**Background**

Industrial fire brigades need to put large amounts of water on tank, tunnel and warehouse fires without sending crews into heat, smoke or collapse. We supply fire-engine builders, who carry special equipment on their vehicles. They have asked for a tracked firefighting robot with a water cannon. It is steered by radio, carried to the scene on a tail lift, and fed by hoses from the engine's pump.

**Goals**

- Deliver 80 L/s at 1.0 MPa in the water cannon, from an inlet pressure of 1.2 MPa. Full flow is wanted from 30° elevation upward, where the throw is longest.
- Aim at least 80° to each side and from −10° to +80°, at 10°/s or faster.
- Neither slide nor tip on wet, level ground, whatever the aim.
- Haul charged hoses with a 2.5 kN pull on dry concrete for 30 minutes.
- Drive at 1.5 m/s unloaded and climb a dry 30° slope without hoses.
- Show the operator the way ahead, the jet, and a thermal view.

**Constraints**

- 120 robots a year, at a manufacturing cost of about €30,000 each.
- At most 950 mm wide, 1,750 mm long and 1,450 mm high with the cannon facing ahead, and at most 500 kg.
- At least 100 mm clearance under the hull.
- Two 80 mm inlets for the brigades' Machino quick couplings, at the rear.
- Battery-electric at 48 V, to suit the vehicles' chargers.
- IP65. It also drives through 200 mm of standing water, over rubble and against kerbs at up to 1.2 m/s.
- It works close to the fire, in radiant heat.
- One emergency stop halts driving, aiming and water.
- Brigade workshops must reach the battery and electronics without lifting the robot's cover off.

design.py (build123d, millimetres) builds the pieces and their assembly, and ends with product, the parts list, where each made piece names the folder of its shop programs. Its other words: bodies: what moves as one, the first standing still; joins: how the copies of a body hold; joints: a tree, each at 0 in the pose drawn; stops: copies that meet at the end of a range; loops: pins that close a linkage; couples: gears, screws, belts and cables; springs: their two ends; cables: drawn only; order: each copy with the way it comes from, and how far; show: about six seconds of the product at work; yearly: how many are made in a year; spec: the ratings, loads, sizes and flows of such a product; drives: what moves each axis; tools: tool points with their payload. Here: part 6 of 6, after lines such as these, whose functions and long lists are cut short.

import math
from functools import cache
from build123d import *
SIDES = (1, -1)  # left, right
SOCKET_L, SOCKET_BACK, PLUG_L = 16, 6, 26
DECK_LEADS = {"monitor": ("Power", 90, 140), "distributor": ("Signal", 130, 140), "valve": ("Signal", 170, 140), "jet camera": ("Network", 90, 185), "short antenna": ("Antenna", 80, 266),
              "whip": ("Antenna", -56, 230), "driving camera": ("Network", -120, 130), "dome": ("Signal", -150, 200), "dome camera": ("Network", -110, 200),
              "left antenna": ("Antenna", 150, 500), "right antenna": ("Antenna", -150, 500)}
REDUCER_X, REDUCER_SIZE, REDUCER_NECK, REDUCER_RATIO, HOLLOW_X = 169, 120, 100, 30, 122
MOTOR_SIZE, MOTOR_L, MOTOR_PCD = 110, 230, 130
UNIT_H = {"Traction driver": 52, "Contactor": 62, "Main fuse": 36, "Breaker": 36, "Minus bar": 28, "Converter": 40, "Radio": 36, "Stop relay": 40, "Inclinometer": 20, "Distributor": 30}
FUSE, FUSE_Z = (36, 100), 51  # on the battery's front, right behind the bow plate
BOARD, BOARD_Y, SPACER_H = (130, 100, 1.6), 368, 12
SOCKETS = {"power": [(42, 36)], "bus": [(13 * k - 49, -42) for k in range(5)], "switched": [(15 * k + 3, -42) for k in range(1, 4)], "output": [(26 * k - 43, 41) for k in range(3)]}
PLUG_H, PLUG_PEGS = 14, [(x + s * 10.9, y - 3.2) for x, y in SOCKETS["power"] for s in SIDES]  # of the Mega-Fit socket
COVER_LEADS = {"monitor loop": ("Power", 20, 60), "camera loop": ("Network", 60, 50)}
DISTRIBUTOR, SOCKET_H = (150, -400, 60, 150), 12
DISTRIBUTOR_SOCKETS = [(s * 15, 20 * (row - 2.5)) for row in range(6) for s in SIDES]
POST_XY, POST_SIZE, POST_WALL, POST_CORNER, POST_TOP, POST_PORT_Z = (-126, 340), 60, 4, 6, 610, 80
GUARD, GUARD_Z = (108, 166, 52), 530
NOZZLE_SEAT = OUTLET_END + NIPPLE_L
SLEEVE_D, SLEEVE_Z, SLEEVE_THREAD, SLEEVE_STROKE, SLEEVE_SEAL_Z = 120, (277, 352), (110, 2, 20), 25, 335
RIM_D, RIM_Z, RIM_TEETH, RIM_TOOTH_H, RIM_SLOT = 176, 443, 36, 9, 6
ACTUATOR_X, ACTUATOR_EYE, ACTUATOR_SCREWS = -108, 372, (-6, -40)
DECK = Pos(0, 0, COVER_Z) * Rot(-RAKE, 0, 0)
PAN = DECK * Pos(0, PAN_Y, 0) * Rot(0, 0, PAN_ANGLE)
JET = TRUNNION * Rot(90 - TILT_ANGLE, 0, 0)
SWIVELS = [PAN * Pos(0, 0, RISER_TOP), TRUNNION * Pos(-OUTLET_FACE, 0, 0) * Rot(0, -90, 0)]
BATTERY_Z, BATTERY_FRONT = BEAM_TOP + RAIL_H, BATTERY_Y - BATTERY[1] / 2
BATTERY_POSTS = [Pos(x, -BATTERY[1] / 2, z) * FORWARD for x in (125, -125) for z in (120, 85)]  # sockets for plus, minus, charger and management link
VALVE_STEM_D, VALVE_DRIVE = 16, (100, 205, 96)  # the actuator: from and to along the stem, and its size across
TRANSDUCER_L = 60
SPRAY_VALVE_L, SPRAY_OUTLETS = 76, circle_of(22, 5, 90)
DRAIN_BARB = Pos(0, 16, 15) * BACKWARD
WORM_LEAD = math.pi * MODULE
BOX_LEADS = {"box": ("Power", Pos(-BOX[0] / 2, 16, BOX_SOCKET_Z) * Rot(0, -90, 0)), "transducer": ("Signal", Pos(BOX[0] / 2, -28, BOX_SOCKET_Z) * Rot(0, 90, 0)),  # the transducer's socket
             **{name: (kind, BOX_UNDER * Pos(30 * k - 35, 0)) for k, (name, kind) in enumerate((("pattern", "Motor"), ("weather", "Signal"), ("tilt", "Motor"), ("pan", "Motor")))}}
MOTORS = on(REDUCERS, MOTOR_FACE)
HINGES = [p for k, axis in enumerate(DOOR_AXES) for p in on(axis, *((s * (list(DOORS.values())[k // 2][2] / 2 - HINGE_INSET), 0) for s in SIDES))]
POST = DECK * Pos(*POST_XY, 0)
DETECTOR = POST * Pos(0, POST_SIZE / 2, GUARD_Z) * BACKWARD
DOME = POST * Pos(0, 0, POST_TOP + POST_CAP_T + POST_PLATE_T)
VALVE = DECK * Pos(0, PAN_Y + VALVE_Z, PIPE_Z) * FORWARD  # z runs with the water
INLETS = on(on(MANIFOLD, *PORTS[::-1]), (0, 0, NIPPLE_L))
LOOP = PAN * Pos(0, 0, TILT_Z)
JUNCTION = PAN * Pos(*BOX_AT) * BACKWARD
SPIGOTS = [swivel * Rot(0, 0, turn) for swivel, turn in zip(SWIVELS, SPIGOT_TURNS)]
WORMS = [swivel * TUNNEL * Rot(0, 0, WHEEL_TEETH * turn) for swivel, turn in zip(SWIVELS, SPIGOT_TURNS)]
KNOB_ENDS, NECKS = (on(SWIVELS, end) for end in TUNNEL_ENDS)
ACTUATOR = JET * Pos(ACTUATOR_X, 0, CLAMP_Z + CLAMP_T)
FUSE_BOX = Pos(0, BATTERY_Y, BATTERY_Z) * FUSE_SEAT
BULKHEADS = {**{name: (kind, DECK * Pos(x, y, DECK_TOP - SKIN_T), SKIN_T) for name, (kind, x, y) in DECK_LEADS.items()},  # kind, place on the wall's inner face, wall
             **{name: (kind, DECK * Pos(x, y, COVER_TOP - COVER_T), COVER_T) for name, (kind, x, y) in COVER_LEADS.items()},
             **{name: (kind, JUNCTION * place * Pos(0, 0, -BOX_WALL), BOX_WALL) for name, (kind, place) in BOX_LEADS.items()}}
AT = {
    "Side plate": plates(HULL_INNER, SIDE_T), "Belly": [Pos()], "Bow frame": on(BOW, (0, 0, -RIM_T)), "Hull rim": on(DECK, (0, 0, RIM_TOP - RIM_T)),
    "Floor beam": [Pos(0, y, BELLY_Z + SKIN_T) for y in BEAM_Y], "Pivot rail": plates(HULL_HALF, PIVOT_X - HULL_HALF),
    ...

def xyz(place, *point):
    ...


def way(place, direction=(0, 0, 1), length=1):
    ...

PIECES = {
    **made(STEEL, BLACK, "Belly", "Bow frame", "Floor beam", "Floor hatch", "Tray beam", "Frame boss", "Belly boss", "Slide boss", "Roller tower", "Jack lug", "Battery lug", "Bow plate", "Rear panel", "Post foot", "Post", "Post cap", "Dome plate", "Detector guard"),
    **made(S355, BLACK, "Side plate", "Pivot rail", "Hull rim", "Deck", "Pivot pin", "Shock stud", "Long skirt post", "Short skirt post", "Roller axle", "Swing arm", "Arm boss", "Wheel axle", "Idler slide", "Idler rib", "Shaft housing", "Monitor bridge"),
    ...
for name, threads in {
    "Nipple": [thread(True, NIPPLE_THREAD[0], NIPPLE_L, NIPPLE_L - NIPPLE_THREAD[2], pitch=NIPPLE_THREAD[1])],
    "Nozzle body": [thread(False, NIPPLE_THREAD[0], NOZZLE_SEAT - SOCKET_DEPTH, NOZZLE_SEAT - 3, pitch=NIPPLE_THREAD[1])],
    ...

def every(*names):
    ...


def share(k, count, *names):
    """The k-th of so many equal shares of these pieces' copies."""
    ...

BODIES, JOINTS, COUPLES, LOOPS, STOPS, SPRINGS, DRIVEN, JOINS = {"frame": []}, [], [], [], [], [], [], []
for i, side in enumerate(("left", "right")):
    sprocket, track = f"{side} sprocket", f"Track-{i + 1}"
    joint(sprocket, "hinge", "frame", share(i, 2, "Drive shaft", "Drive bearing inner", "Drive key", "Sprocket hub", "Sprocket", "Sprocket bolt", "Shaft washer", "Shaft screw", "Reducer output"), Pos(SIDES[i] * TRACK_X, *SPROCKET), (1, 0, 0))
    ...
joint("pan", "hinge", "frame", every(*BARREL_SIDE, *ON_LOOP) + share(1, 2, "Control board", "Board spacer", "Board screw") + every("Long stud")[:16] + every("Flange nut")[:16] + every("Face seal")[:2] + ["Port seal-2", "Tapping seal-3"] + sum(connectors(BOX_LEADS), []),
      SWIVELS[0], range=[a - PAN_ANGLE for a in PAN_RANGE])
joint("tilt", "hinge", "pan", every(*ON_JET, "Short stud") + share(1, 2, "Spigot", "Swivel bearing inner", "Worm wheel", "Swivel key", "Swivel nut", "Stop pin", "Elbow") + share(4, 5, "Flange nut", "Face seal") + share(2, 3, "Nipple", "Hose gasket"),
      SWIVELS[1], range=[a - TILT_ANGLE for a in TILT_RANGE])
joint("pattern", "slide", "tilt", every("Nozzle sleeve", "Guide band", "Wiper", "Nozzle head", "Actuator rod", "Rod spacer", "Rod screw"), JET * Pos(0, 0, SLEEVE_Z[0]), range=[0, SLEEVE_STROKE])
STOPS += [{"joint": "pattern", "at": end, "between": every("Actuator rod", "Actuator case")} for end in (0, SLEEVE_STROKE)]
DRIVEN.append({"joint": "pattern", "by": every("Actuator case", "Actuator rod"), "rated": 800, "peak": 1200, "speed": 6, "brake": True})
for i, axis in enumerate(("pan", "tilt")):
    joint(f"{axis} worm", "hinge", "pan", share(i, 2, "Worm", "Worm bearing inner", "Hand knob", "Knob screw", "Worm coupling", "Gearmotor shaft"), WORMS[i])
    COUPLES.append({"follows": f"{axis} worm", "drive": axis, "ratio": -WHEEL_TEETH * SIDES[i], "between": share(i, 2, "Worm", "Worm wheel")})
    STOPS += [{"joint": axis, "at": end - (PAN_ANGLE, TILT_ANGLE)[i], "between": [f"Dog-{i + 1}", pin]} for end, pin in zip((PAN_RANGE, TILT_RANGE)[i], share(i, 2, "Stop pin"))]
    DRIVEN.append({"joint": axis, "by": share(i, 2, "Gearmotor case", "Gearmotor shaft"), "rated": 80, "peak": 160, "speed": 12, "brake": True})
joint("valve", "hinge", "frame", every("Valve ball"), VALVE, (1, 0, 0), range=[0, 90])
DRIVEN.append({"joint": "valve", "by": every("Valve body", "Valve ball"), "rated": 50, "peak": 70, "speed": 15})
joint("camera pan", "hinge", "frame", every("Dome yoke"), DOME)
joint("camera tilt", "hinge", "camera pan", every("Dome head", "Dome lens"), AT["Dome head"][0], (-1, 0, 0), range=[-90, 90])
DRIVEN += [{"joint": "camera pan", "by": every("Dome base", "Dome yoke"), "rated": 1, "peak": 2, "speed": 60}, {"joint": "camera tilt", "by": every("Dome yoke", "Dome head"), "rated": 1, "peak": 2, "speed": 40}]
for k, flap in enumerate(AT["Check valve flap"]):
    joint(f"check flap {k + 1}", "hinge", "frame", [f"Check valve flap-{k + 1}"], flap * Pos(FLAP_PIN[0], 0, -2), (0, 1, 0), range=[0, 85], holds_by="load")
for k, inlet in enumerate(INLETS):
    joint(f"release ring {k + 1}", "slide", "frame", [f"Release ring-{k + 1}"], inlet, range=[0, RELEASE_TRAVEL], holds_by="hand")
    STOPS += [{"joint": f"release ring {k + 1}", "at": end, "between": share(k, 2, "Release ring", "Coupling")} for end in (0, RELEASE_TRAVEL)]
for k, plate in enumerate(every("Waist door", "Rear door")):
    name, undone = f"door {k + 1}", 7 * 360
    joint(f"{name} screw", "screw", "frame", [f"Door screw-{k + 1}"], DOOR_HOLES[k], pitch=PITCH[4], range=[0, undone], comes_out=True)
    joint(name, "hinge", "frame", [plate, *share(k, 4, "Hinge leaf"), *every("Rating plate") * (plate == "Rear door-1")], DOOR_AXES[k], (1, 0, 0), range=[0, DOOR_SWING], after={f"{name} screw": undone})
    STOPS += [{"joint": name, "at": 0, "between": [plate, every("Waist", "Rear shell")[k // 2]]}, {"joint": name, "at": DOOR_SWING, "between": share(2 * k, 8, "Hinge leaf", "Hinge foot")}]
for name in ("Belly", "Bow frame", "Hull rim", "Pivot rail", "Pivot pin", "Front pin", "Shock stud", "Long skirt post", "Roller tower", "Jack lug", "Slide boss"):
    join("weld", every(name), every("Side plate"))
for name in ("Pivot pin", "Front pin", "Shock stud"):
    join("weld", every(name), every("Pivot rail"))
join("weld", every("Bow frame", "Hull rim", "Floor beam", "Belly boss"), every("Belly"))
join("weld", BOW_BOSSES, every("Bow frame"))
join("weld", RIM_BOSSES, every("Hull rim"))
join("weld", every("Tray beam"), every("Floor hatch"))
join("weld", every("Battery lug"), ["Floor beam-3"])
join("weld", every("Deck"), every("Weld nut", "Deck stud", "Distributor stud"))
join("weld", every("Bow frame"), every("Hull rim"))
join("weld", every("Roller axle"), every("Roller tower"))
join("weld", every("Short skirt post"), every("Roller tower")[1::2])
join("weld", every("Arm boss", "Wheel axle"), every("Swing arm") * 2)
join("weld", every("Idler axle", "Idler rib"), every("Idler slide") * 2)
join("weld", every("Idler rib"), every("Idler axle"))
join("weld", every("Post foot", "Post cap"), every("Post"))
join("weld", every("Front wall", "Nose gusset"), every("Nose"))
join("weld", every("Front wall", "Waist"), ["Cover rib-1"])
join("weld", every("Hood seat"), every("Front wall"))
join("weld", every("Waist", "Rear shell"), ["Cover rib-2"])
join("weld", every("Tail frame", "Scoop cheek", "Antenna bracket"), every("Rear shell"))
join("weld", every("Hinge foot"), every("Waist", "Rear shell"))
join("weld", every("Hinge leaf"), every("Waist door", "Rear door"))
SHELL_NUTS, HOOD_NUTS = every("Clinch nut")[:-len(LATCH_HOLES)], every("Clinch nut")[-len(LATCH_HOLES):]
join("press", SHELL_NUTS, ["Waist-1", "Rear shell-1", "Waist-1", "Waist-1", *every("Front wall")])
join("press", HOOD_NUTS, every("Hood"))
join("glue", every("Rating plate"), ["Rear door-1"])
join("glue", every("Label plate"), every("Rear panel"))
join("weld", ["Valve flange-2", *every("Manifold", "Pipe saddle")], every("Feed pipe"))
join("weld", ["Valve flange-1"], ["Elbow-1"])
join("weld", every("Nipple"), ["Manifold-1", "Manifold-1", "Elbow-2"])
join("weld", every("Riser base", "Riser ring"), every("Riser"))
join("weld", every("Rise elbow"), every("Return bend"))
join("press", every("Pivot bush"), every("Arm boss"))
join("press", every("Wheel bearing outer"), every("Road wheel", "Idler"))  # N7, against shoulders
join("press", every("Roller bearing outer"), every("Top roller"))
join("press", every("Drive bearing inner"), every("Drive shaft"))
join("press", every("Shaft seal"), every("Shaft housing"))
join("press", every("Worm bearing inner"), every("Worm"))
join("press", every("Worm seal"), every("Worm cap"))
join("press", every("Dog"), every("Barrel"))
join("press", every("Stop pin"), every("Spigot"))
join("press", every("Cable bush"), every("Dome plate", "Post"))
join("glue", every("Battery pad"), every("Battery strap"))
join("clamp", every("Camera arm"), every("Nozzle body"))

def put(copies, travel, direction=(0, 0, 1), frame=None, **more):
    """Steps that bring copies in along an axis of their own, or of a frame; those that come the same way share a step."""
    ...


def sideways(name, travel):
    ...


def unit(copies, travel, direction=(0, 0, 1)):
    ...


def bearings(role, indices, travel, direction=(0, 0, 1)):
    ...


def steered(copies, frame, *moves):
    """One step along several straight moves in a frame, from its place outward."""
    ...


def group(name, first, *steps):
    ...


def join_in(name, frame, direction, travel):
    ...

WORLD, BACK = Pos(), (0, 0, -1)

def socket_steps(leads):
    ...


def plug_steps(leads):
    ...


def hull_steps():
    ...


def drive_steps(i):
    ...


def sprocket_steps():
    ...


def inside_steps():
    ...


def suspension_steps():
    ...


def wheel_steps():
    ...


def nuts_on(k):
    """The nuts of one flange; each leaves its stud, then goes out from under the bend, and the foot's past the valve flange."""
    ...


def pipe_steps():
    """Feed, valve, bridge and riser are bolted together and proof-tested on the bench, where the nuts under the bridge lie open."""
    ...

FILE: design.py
def cover_steps():
    lift = lambda copies, travel=60: put(copies, travel, frame=DECK)
    shell = [lift(["Cover rib-1"], 250), lift(["Cover rib-2"], 250), lift("Rear shell", 250), put("Tail frame", 30), lift("Scoop cheek"), put("Antenna bracket", 120, BACK, DECK),
             sideways("Front wall", 30), put("Hood seat", 30, (-1, 0, 0)), put("Nose", 30, (0, -1, 0)), sideways("Nose gusset", 60), put(SHELL_NUTS, 10), put("Waist door", 20), put("Rear door", 20),
             *(unit(share(k, len(HINGES), "Hinge foot", "Hinge leaf"), 20) for k in range(len(HINGES))), put("Door screw", 20), put("Rating plate", 20)]
    fittings = [*(steered(every(f"{name} lamp pocket"), DECK, (0, 42, 0), (-s * 90, 0, 0)) for s, name in zip(SIDES, ("Left", "Right"))), put("Pocket screw", 30), put("Pocket nut", 30),
                *(unit(share(i, 2, "Headlight", "Headlight lens"), 60) for i in range(2)), put("Lamp nut", 30), put("Range sensor", 90), put("Range sensor screw", 80),
                unit(every("Driving camera", "Camera glass"), 60), put("Camera nut", 50), put("Spray head", 40), put("Spray nut", 30),
                put("Short antenna", 30), put("Whip antenna", 30), unit(every("Beacon base", "Beacon lens"), 30), put("Roof nut", 30), socket_steps(COVER_LEADS)]
    return [*group("cover", every("Waist"), *shell, *fittings), *join_in("cover", DECK, (0, 0, 1), 660), *put("Cover screw", 200),
            *put("Tail plug", 40), *put("Tail", 80), *put("Tail screw", 40), *put("Tail sill", 80), *put("Sill screw", 40), *put("Tail socket", 40), *put("Antenna", 110),
            *(step for k in range(2) for step in unit(share(k, 2, "Coupling", "Release ring"), 40)),
            *group("hood", every("Hood"), put(HOOD_NUTS, 10), put("Latch", 30, (0, 1, 1)), put("Latch screw", 20)), *join_in("hood", DECK, (0, 0, 1), 120), *put("Latch keeper", 30), *put("Keeper screw", 30),
            *put("Hatch half", 80, (1, 0, 0)), *put("Hatch screw", 30), *plug_steps(COVER_LEADS)]


def swivel_steps(i):
    one, frame = lambda *names: share(i, 2, *names), SWIVELS[i]
    return [*group(f"worm {i + 1}", one("Worm"), bearings("Worm", [2 * i + 1], 50)),
            *group(f"seals {i + 1}", one("Seal carrier"), put(one("Swivel seal")[1:], 30, BACK), put(one("Swivel seal")[:1], 30, BACK)),
            *group(f"barrel {i + 1}", one("Barrel"), put(one("Dog"), 20), put(one("Barrel nipple"), 20)),
            *group(f"gearmotor {i + 1}", one("Motor plate"), unit(one("Gearmotor case", "Gearmotor shaft"), 50), put(one("Gearmotor screw"), 30)),
            *group(f"swivel {i + 1}", one("Spigot"), put(("Ring stud", "Short stud")[i], 30), put(one("Stop pin"), 20), join_in(f"barrel {i + 1}", frame, (0, 0, 1), 110),
                   bearings("Swivel", [2 * i], 110), steered(one("Swivel key"), SPIGOTS[i], (0, -5, 0), (0, 0, 90)),
                   put(one("Worm wheel"), 100), bearings("Swivel", [2 * i + 1], 60), put(one("Swivel nut"), 40), join_in(f"seals {i + 1}", frame, (0, 0, 1), 40),
                   [{"put": [f"@worm {i + 1}"], "from": way(NECKS[i]), "travel": 160, "lead": WORM_LEAD, "at": xyz(WORMS[i])}], bearings("Worm", [2 * i], 70),
                   *(put(one(name), 50) for name in ("Worm cap", "Worm cap screw", "Worm seal", "Hand knob", "Knob screw", "Motor neck", "Neck screw")), put(one("Worm coupling"), 50, BACK),
                   join_in(f"gearmotor {i + 1}", NECKS[i], (0, 0, 1), 40), put(one("Motor can"), 150), put(one("Head screw"), 150), put(one("Grommet"), 20), put(one("Can screw"), 20),
                   put(share(i, 3, "Long stud"), 30), put([f"Face seal-{i + 1}"], 30), put([f"Face seal-{i + 4}"], 30))]


def monitor_steps():
    return [*swivel_steps(0), *join_in("swivel 1", SWIVELS[0], (0, 0, 1), 60), *nuts_on(3),
            *group("loop", every("Rise elbow"), put("Return bend", 30, (-1, 0, 0))), *join_in("loop", LOOP, (0, 0, 1), 60), *nuts_on(0),
            *swivel_steps(1), *join_in("swivel 2", SWIVELS[1], BACK, 16), *nuts_on(1),
            *group("outlet", ["Elbow-2"], put(["Nipple-3"], 20)), *join_in("outlet", SWIVELS[1], BACK, 60), *nuts_on(4),
            *put(["Port seal-2"], 20), *put("Pressure gauge", 30), *put(["Tapping seal-3"], 20), *put("Pressure transducer", 20), *put("Weather sensor", 30),
            *group("box", every("Junction box"), socket_steps(BOX_LEADS)), *join_in("box", JUNCTION, (0, 0, 1), 40), *put("Box bolt seal", 80), *put("Box bolt", 80),
            *(step for name in ("Board spacer", "Control board", "Board screw") for step in put(share(1, 2, name), 80)),
            *plug_steps(BOX_LEADS), *put("Box gasket", 20), *put("Box lid", 20), *put("Lid screw", 30),
            *group("stem", every("Stem"), put("Spider", 40, BACK), put("Stem nut", 30)), *join_in("stem", JET, (0, 0, 1), 40), *put(["Hose gasket-3"], 290),
            *group("sleeve", every("Nozzle sleeve"), [{"put": [band], "in_place": "wound"} for band in every("Guide band")], put("Wiper", 10, BACK)),
            *group("nozzle", every("Nozzle body"), put("Camera arm", 240), put("Clamp screw", 40), put("Sleeve seal", 90), join_in("sleeve", JET, (0, 0, 1), 220), put("Nozzle head", 100),
                   put("Rod spacer", 30), unit(every("Actuator case", "Actuator rod"), 40, (-1, 0, 0)), put("Actuator screw", 50), put("Rod screw", 60),
                   unit(every("Jet camera", "Jet camera face"), 40, (0, 1, 0)), put("Camera screw", 40)),
            *join_in("nozzle", JET, (0, 0, 1), 310), *put("Baffle", 60), *put("Baffle nut", 40),
            *put("Gas detector", 30), *put("Detector screw", 50), *put("Detector guard", 60), *put("Guard screw", 20), *put("Dome plate", 20), *put("Dome plate screw", 20), *put(["Cable bush-1"], 20),
            *unit(every("Dome base", "Dome yoke", "Dome head", "Dome lens"), 30), *put("Dome screw", 200)]


ORDER = [*hull_steps(), *drive_steps(0), *drive_steps(1), *suspension_steps(), *sprocket_steps(), *inside_steps(), *put("Bow gasket", 120), *put("Bow plate", 120), *put("Bow bolt", 120),
         *group("deck", every("Deck"), *(put(name, 20) for name in ("Weld nut", "Deck stud", "Distributor stud", "Hull vent", "Gland nut")), socket_steps(DECK_LEADS)),
         *put("Deck gasket", 120), *join_in("deck", DECK, (0, 0, 1), 120), *put("Deck bolt", 60), *put("Distributor", 60), *put("Distributor nut", 60), *plug_steps(DECK_LEADS),
         *pipe_steps(), *cover_steps(), *wheel_steps(), *monitor_steps()]

X, Y, Z = Vector(1, 0, 0), Vector(0, 1, 0), Vector(0, 0, 1)


def via(frame, x, y, z, heading=None, body="frame"):
    return [body, xyz(frame, x, y, z), heading and way(frame, heading)]


def points(frame, *places, body="frame"):
    return [via(frame, *place, body=body) for place in places]


def cable(d, colour, *stops):
    """A point without a heading takes it from its neighbours."""
    here = [Vector(stop[1]) for stop in stops]
    onward = lambda k: [round(v, 5) for v in ((here[k + 1] - here[k]).normalized() + (here[k] - here[k - 1]).normalized()).normalized()]
    return {"d": d, "finish": f"{colour} rubber", "through": [[body, at, heading or onward(k)] for k, (body, at, heading) in enumerate(stops)]}


def plug(board, kind, k, heading=Z):
    return via(AT["Control board"][board], *SOCKETS[kind][k], BOARD[2] + PLUG_H, heading, ("frame", "pan")[board])


def inside(lead, heading=Z):
    """Where the pigtail meets the back of its socket; a heading of Z runs out through the wall."""
    return via(BULKHEADS[lead][1], 0, 0, -SOCKET_BACK, heading, "pan" if lead in BOX_LEADS else "frame")


def outside(lead, heading=Z):
    return via(BULKHEADS[lead][1], 0, 0, SOCKET_L + PLUG_L, heading, "pan" if lead in BOX_LEADS else "frame")


def post(k):
    """From a socket on the battery's front, and back along its side."""
    x, _, z = (AT["Battery"][0] * BATTERY_POSTS[k]).position
    side = math.copysign(1, x)
    return [via(AT["Battery"][0] * BATTERY_POSTS[k], 0, 0, 14, Z), via(WORLD, side * 158, BATTERY_FRONT - 47, z, X * side), *(via(WORLD, side * 190, y, z, Y) for y in (BATTERY_FRONT - 14, 36))]


def fuse(x, end):
    """Into the fuse box at its left end, or out at its right."""
    return via(FUSE_BOX, x, end * (FUSE[1] / 2 - 14), 22, Y)


def lane(x, z):
    """Back along the battery's side."""
    return [via(WORLD, x, y, z, Y) for y in (BATTERY_FRONT + 10, 36)]


def terminal(name, x, y, heading=-Z, k=0):
    return via(AT[name][k], x, y, UNIT_H[name], heading)


def tail(name, length, k=0):
    return via(AT[name][k], 0, 0, -length, Z)


def port(k, heading):
    return via(AT["Distributor"][0], *DISTRIBUTOR_SOCKETS[k], UNIT_H["Distributor"] + SOCKET_H, heading)


def spray(k):
    return via(AT["Spray valve"][0], *SPRAY_OUTLETS[k], SPRAY_VALVE_L, Z)


def up_the_post(x):
    return [via(AT["Cable bush"][1], x, 0, -10, -Z), via(POST, x, 10, 110, Z), via(POST, x, -4, POST_TOP - 120, Z), via(DOME, x, 0, 10, Z)]


def into_can(k):
    return [via(AT["Grommet"][k], 0, 0, z, -Z, "pan") for z in (5, -9)]


POWER = [
    cable(9.5, "red", via(AT["Battery"][0] * BATTERY_POSTS[0], 0, 0, 14, Z), *points(WORLD, (126, -558, 256), (102, -562, 216)), fuse(0, -1)),
    cable(9.5, "red", fuse(8, 1), *points(WORLD, (-154, -534, 216)), *lane(-190, 216), *points(WORLD, (-122, 92, 242), (-20, 110, 264), (20, 140, 256)), terminal("Contactor", 0, -22)),
    cable(6, "red", fuse(-8, 1), *points(WORLD, (-166, -532, 204)), *lane(-210, 206), *points(WORLD, (-200, 90, 232), (-130, 230, 244), (-76, 262, 232)), terminal("Converter", -64, 0)),
    cable(9.5, "black", *post(1), *points(WORLD, (120, 88, 244), (-30, 84, 236), (-70, 126, 230)), terminal("Minus bar", 0, -26)),
    cable(8, "red", terminal("Contactor", 14, 0, Z), *points(WORLD, (56, 180, 268), (98, 174, 264)), terminal("Traction driver", -38, 14)),
    cable(8, "red", terminal("Contactor", -14, 0, Z), *points(WORLD, (-50, 176, 284)), terminal("Traction driver", 38, 14, k=1)),
    cable(8, "black", terminal("Minus bar", 0, -8, Z), *points(WORLD, (-50, 160, 250), (60, 150, 280)), terminal("Traction driver", -38, -16)),
    cable(8, "black", terminal("Minus bar", 0, 10, Z), *points(WORLD, (-68, 188, 242), (-90, 154, 250)), terminal("Traction driver", 38, -16, k=1)),
    cable(6, "black", terminal("Minus bar", 0, 28, Z), *points(WORLD, (-50, 220, 268)), terminal("Converter", -52, -12)),
    *(cable(12, "orange", terminal("Traction driver", s * 27, 42, Z, i), via(WORLD, s * 168, 275, 292, Y), via(WORLD, s * REDUCER_X, 335, 300, Y), via(MOTORS[i], 0, s * MOTOR_SIZE / 2, 88, Y * -s)) for i, s in enumerate(SIDES)),
    *(cable(6, "black", via(AT["Traction driver"][i], s * 29, 56, 36, Y), via(MOTORS[i], 0, s * -13, MOTOR_L, -Z)) for i, s in enumerate(SIDES)),
    cable(7, "black", *post(2), *points(WORLD, (-120, 110, 296), (-70, 420, 276), (10, 520, 226)), tail("Charge socket", 30)),
]
CONTROL = [
    cable(7, "grey", terminal("Converter", 52, -8, Z), *points(WORLD, (66, 200, 250), (46, 128, 234)), terminal("Stop relay", -8, -24)),
    cable(9, "grey", terminal("Stop relay", 8, -12, Z), *points(WORLD, (4, 116, 250), (-18, 152, 248)), terminal("Breaker", 14, -24)),
    cable(7, "grey", terminal("Breaker", 16, 26, Z), *points(WORLD, (0, 260, 236), (36, 370, 228)), plug(0, "power", 0, -Z)),
    cable(5, "grey", terminal("Stop relay", 0, 24, Z), *points(WORLD, (-18, 170, 300), (0, 440, 268), (28, 550, 245)), tail("Stop button", 42)),
    cable(5, "grey", plug(0, "output", 2), *points(WORLD, (10, 370, 232), (14, 250, 250)), terminal("Contactor", -14, 20)),
    cable(5, "grey", *post(3), *points(WORLD, (-92, 100, 262), (-64, 280, 246)), plug(0, "bus", 0, -Z)),
    cable(6, "grey", plug(0, "switched", 2), *points(WORLD, (76, 268, 240)), terminal("Traction driver", -27, 44)),
    cable(6, "grey", plug(0, "switched", 0), *points(WORLD, (-40, 262, 256)), terminal("Traction driver", 27, 44, k=1)),
    cable(5, "grey", terminal("Converter", -40, 12, Z), *points(WORLD, (-48, 340, 260), (-44, 470, 250), (-32, 550, 247)), tail("Key switch", 42)),
    cable(5, "grey", terminal("Converter", -29, 12, Z), *points(WORLD, (-28, 340, 248), (-28, 460, 232), (-24, 545, 208)), tail("Battery gauge", 24)),
    cable(6, "grey", plug(0, "bus", 3), *points(WORLD, (-8, 385, 226), (0, 465, 230)), terminal("Radio", 7, -5)),
    cable(5, "grey", plug(0, "bus", 2), via(WORLD, -18, 380, 216, Y), terminal("Inclinometer", 0, 12)),
    cable(8, "black", terminal("Breaker", 16, 10, Z), *points(WORLD, (20, 210, 250), (114, 178, 274)), inside("distributor")),
    cable(8, "black", outside("distributor"), *points(DECK, (128, 108, 136), (150, 0, 150), (194, -110, 130), (184, -280, 84)), port(11, -Z)),
    cable(6, "black", terminal("Breaker", 0, 26, Z), *points(WORLD, (20, 226, 262), (150, 190, 286)), inside("valve")),
    cable(6, "black", outside("valve"), *points(DECK, (168, 122, 66)), via(VALVE, 160, 0, -VALVE_DRIVE[2] / 2, Z)),
    cable(7, "black", terminal("Breaker", -16, 26, Z), *points(WORLD, (-70, 214, 250), (-132, 210, 280)), inside("dome")),
    cable(7, "black", outside("dome"), *points(POST, (-12, -112, 62)), *up_the_post(-4)),
    cable(5, "black", via(DOME, 0, 6, 10, -Z), via(POST, 0, 6, GUARD_Z + 24, -Z), via(DETECTOR, 0, 0, 0, Z)),
    *(cable(5, "black", terminal("Radio", s * 63, 0, Z), via(WORLD, s * 96, 503, 262), inside(f"{side} antenna")) for s, side in zip(SIDES, ("left", "right"))),
    *(cable(5, "black", outside(f"{side} antenna"), via(DECK, s * 182, 545, 66), tail("Antenna", 14, i)) for i, (s, side) in enumerate(zip(SIDES, ("left", "right")))),
    cable(5, "black", terminal("Radio", 49, -20, Z), *points(WORLD, (62, 430, 262), (78, 300, 280)), inside("short antenna")),
    cable(5, "black", outside("short antenna"), *points(DECK, (72, 266, 110), (10, 266, 150)), tail("Short antenna", 14)),
    cable(5, "black", terminal("Radio", -49, -20, Z), *points(WORLD, (-56, 430, 262), (-60, 290, 270)), inside("whip")),
    cable(5, "black", outside("whip"), *points(DECK, (-74, 248, 110)), tail("Whip antenna", 14)),
]
NETWORK = [
    cable(6, "blue", terminal("Radio", -35, -20, Z), *points(WORLD, (-40, 420, 286), (-104, 180, 292)), inside("driving camera")),
    cable(6, "blue", outside("driving camera"), *points(DECK, (-120, 96, 54), (-126, -60, 20), (-120, -300, 30), (-90, -500, 76)), tail("Driving camera", 40)),
    cable(6, "blue", terminal("Radio", -21, -20, Z), *points(WORLD, (-28, 420, 278), (-96, 244, 284)), inside("dome camera")),
    cable(6, "blue", outside("dome camera"), *points(POST, (12, -110, 62)), *up_the_post(4)),
    cable(6, "blue", terminal("Radio", 35, -20, Z), *points(WORLD, (48, 420, 280), (78, 228, 288)), inside("jet camera")),
    cable(6, "blue", outside("jet camera"), *points(DECK, (96, 150, 120), (76, 70, 166)), inside("camera loop")),
    cable(6, "black", outside("camera loop"), *points(DECK, (96, 92, 290), (152, 126, 264), (196, 56, 272), (200, -40, 368)), via(PAN, 176, -20, 420, body="pan"), via(AT["Jet camera"][0], 0, 0, -88, Z, "tilt")),  # beside the monitor's loop
]
FITTINGS = [
    cable(5, "black", port(0, Z), *points(DECK, (170, -490, 70), (190, -560, 112)), tail("Headlight", 16)),
    cable(5, "black", port(1, Z), *points(DECK, (60, -480, 96), (-150, -520, 120)), tail("Headlight", 16, 1)),
    cable(5, "black", port(3, Z), via(DECK, 40, -480, 66), tail("Range sensor", 70)),
    cable(5, "black", port(4, Z), *points(DECK, (140, -300, 110), (104, -20, 138), (84, 290, 150)), tail("Beacon base", 14)),
    cable(5, "black", port(6, Z), *points(DECK, (136, -300, 66), (146, -90, 12), (196, 80, 12), (196, 300, 30), (176, 560, 41)), tail("Tail plug", 14, 1)),
    cable(5, "black", port(8, Z), *points(DECK, (140, -300, 92), (136, -20, 138), (148, 420, 146)), tail("Tail socket", 16, 1)),
    cable(5, "black", port(7, Z), *points(DECK, (40, -330, 50), (-120, -290, 44), (-146, -60, 30), (-190, 100, 30), (-200, 290, 36), (-190, 480, 41)), tail("Tail plug", 14)),
    cable(5, "black", port(9, Z), *points(DECK, (40, -320, 80), (-100, -280, 100), (-92, -20, 140), (-72, 330, 150), (-130, 520, 160)), tail("Tail socket", 16)),
    cable(5, "black", port(2, Z), *points(DECK, (40, -350, 96), (-110, -290, 116), (-116, -60, 134)), via(AT["Spray valve"][0], -14, -36, 40, X)),
]
HOSES = [
    cable(8, "black", spray(0), *points(DECK, (-194, 60, 84), (-186, -286, 54), (-150, -400, 110), (60, -500, 124)), tail("Spray head", 24)),
    cable(8, "black", spray(1), *points(DECK, (-192, 52, 118), (-184, -290, 104), (-110, -400, 140), (150, -430, 124)), tail("Spray head", 24, 1)),
    cable(8, "black", spray(2), *points(DECK, (-194, 120, 138), (-110, 214, 150), (126, 210, 170), (176, 228, 96)), tail("Spray head", 24, 2)),
    cable(8, "black", spray(3), *points(DECK, (-206, 58, 98), (-204, -290, 76), (-176, -400, 62)), tail("Spray head", 24, 3)),
    cable(8, "black", spray(4), *points(DECK, (-188, 124, 94), (-184, 200, 62)), tail("Spray head", 24, 4)),
    cable(10, "black", via(AT["Drain cock"][0] * DRAIN_BARB, 0, 0, 0, Z), via(DECK, 44, 622, -9), via(DECK, 90, 650, -9, Y)),
    cable(10, "black", via(AT["Monitor drain"][0] * DRAIN_BARB, 0, 0, 0, Z), *points(DECK, (-88, 130, 28), (-82, 400, 8), (-88, 560, -8)), via(DECK, -90, 650, -9, Y)),
]

MONITOR = [
    cable(9, "black", terminal("Breaker", 16, -6, Z), *points(WORLD, (10, 190, 262), (78, 154, 288)), inside("monitor")),
    cable(9, "black", outside("monitor"), *points(DECK, (80, 140, 142), (32, 78, 168)), inside("monitor loop")),
    cable(9, "black", outside("monitor loop"), *points(DECK, (52, 110, 300), (126, 160, 262), (176, 76, 258), (210, -44, 368)), via(PAN, 176, 110, 462, body="pan"), outside("box", -Z)),  # its loop pays out over the whole pan
    cable(6, "black", inside("box", -Z), *points(JUNCTION, (28, 32, 58), body="pan"), plug(1, "power", 0, -Z)),
    cable(4, "black", plug(1, "output", 2), *points(JUNCTION, (40, -14, 64), body="pan"), inside("pan")),
    cable(4, "black", plug(1, "output", 1), *points(JUNCTION, (4, 10, 58), body="pan"), inside("tilt")),
    cable(4, "black", plug(1, "output", 0), *points(JUNCTION, (-40, 10, 56), body="pan"), inside("pattern")),
    cable(4, "black", plug(1, "bus", 0), *points(JUNCTION, (-40, -26, 60), (-10, -22, 54), body="pan"), inside("weather")),
    cable(4, "black", plug(1, "bus", 4), *points(JUNCTION, (20, -38, 56), body="pan"), inside("transducer")),
    cable(6, "black", outside("pan"), *points(PAN, (-85, 122, 312), (-170, 142, 312), body="pan"), *into_can(0)),
    cable(6, "black", outside("tilt"), *points(PAN, (-50, 116, 280), (-112, 50, 250), body="pan"), *into_can(1)),
    cable(5, "black", outside("weather"), *points(PAN, (-20, 144, 326), (-110, 150, 400), (-126, 90, 530), body="pan"), via(AT["Weather sensor"][0], 0, 14, 24, -Y, "pan")),
    cable(5, "black", outside("pattern"), *points(PAN, (0, 160, 300), (-104, 170, 400), (-104, 100, 545), (-90, -30, 610), body="pan"), via(JET, ACTUATOR_X + 10, 96, 110, body="tilt"), via(ACTUATOR, 0, 16, 20, -Y, "tilt")),
    cable(5, "black", outside("transducer"), *points(PAN, (-160, 130, 408), (-162, 156, 440), body="pan"), via(AT["Pressure transducer"][0], 0, 0, TRANSDUCER_L, -Z, "pan")),
]

# The 48 V leads between battery, fuse box, contactor, minus bar, converter and drivers are single cores; the other cables are sheathed, and carry their own return.
# Rails
#   48 V, 105 A rated and 165 A peak: battery, 175 A fuse, contactor, both traction drivers (25 mm2, then 16 mm2); minus returns over the minus bar.
#     Outside the battery, this fuse and the 25 A branch fuse are the only ones that melt. They lie behind the bow plate, and are changed with the robot on the ground.
#   24 V 30 A: converter, on the branch fuse ahead of the contactor; the key switch wakes it, and the battery gauge reads its input.
#     The stop relay splits it into a steady rail, 4.5 A, and a switched one, 19.9 A peak. Each feeds its channels of the electronic breaker, which also passes on the CAN bus:
#       steady: hull board 3 A, distribution box 3 A, dome camera 2 A, monitor's logic 1 A;
#       switched: hull board 5 A, water valve 2 A, monitor's motors and their brakes 16 A (14.7 A peak, on 2.5 mm2).
#     Each lead that leaves the hull so has a channel of its own. With any channel at its limit and all other loads at their peak the converter gives 26 A,
#     so a short outside trips that channel alone, and the robot can still be driven out. The channels are reset by radio, or with the key.
#     On the boards each bus socket (4-pole, steady) and each switched socket (6-pole) has a resettable fuse.
#   5 V 0.5 A: on each control board, for its controller and the encoders.
# Loads
#   Track motors, 75 A peak: phases in the orange cables; Hall sensors, encoder and 24 V brake in the black ones, all to their driver.
#   Hull board: bus to battery management, inclinometer and radio; switched sockets to both drivers (logic, fan and brake); one output to the contactor's coil.
#   Stop button: its two contacts hold the stop relay. Pressed, it takes the switched 24 V away, whatever the controllers do:
#     the contactor drops, the brakes of tracks and monitor close, and the valve shuts.
#   Distribution box: headlights, beacon, range sensor, spray valve, tail plugs and sockets. The gas detector hangs on the dome camera's lead.
#   Monitor board: a bridge each for the pan and tilt motors (6.5 A peak, with their encoders and brakes) and the nozzle's actuator; bus to the pressure transducer and the weather sensor.
#     If its lead fails, the transducer falls silent and the valve shuts.
#   Pictures: driving camera, dome camera and jet camera each have an Ethernet lead of their own to the radio's switch, which also feeds the two small ones.
#   Leads that leave the tray are plugged, and long enough to lower the floor hatch; they are drawn at their shortest
# Hoses: five from the spray valve to the heads that cool nose, tracks and hull, and one overboard from each of the two drains.
CABLES = POWER + CONTROL + NETWORK + FITTINGS + HOSES + MONITOR

product = {
    "name": "Tracked firefighting robot with water monitor",
    "yearly": 120,
    "pieces": PIECES,
    "bodies": BODIES,
    "joins": JOINS,
    "joints": JOINTS,
    "stops": STOPS,
    "loops": LOOPS,
    "couples": COUPLES,
    "springs": SPRINGS,
    "drives": DRIVEN,
    "tools": [{"on": "Nozzle head-1", "at": xyz(JET, 0, 0, RIM_Z), "payload_kg": 4}],
    "cables": CABLES,
    "order": ORDER,
    "show": [{"move": {"left sprocket": 360, "right sprocket": 360}, "seconds": 1.3}, {"move": {"pan": 60, "tilt": -30, "camera pan": 50, "valve": 35}, "seconds": 1.5},
             {"move": {"pattern": SLEEVE_STROKE, "camera tilt": 25}, "seconds": 0.7}, {"move": {"pan": -45, "tilt": 40, "camera pan": -50}, "seconds": 1.7}, {"move": {"valve": 90}, "seconds": 0.4},
             {"move": {"valve": 0, "pattern": 0}, "seconds": 0.4}, {"move": {"pan": 0, "tilt": 0, "camera pan": 0, "camera tilt": 0}, "seconds": 1}],
    "spec": {
        "size": [850, 1480, 1215], "grams": 390000,
        "volts": 48, "watts": 4000, "ip": 65,
        "flows": [{"of": "water", "bar": 12, "in": xyz(inlet, 0, 0, 80), "out": xyz(JET, 56, 0, RIM_Z - 4), "open": {"valve": 90, **{f"check flap {2 * k + n}": 85 for n in (1, 2)}}, "shut": {"valve": 0}} for k, inlet in enumerate(INLETS)],
        "loads": [{"on": "Nozzle body-1", "newtons": 3600, "way": way(JET, BACK), "at": xyz(JET, 0, 0, NOZZLE_SEAT)},  # the recoil of 80 L/s at 1.0 MPa; the valve throttles a lower jet to JET_MPA
                  *({"in": copy, "bar": 12} for copy in ("Manifold-1", "Feed pipe-1", "Rise elbow-1", "Nozzle body-1")),
                  {"joint": "left sprocket", "newton_metres": 275}],
    },
}
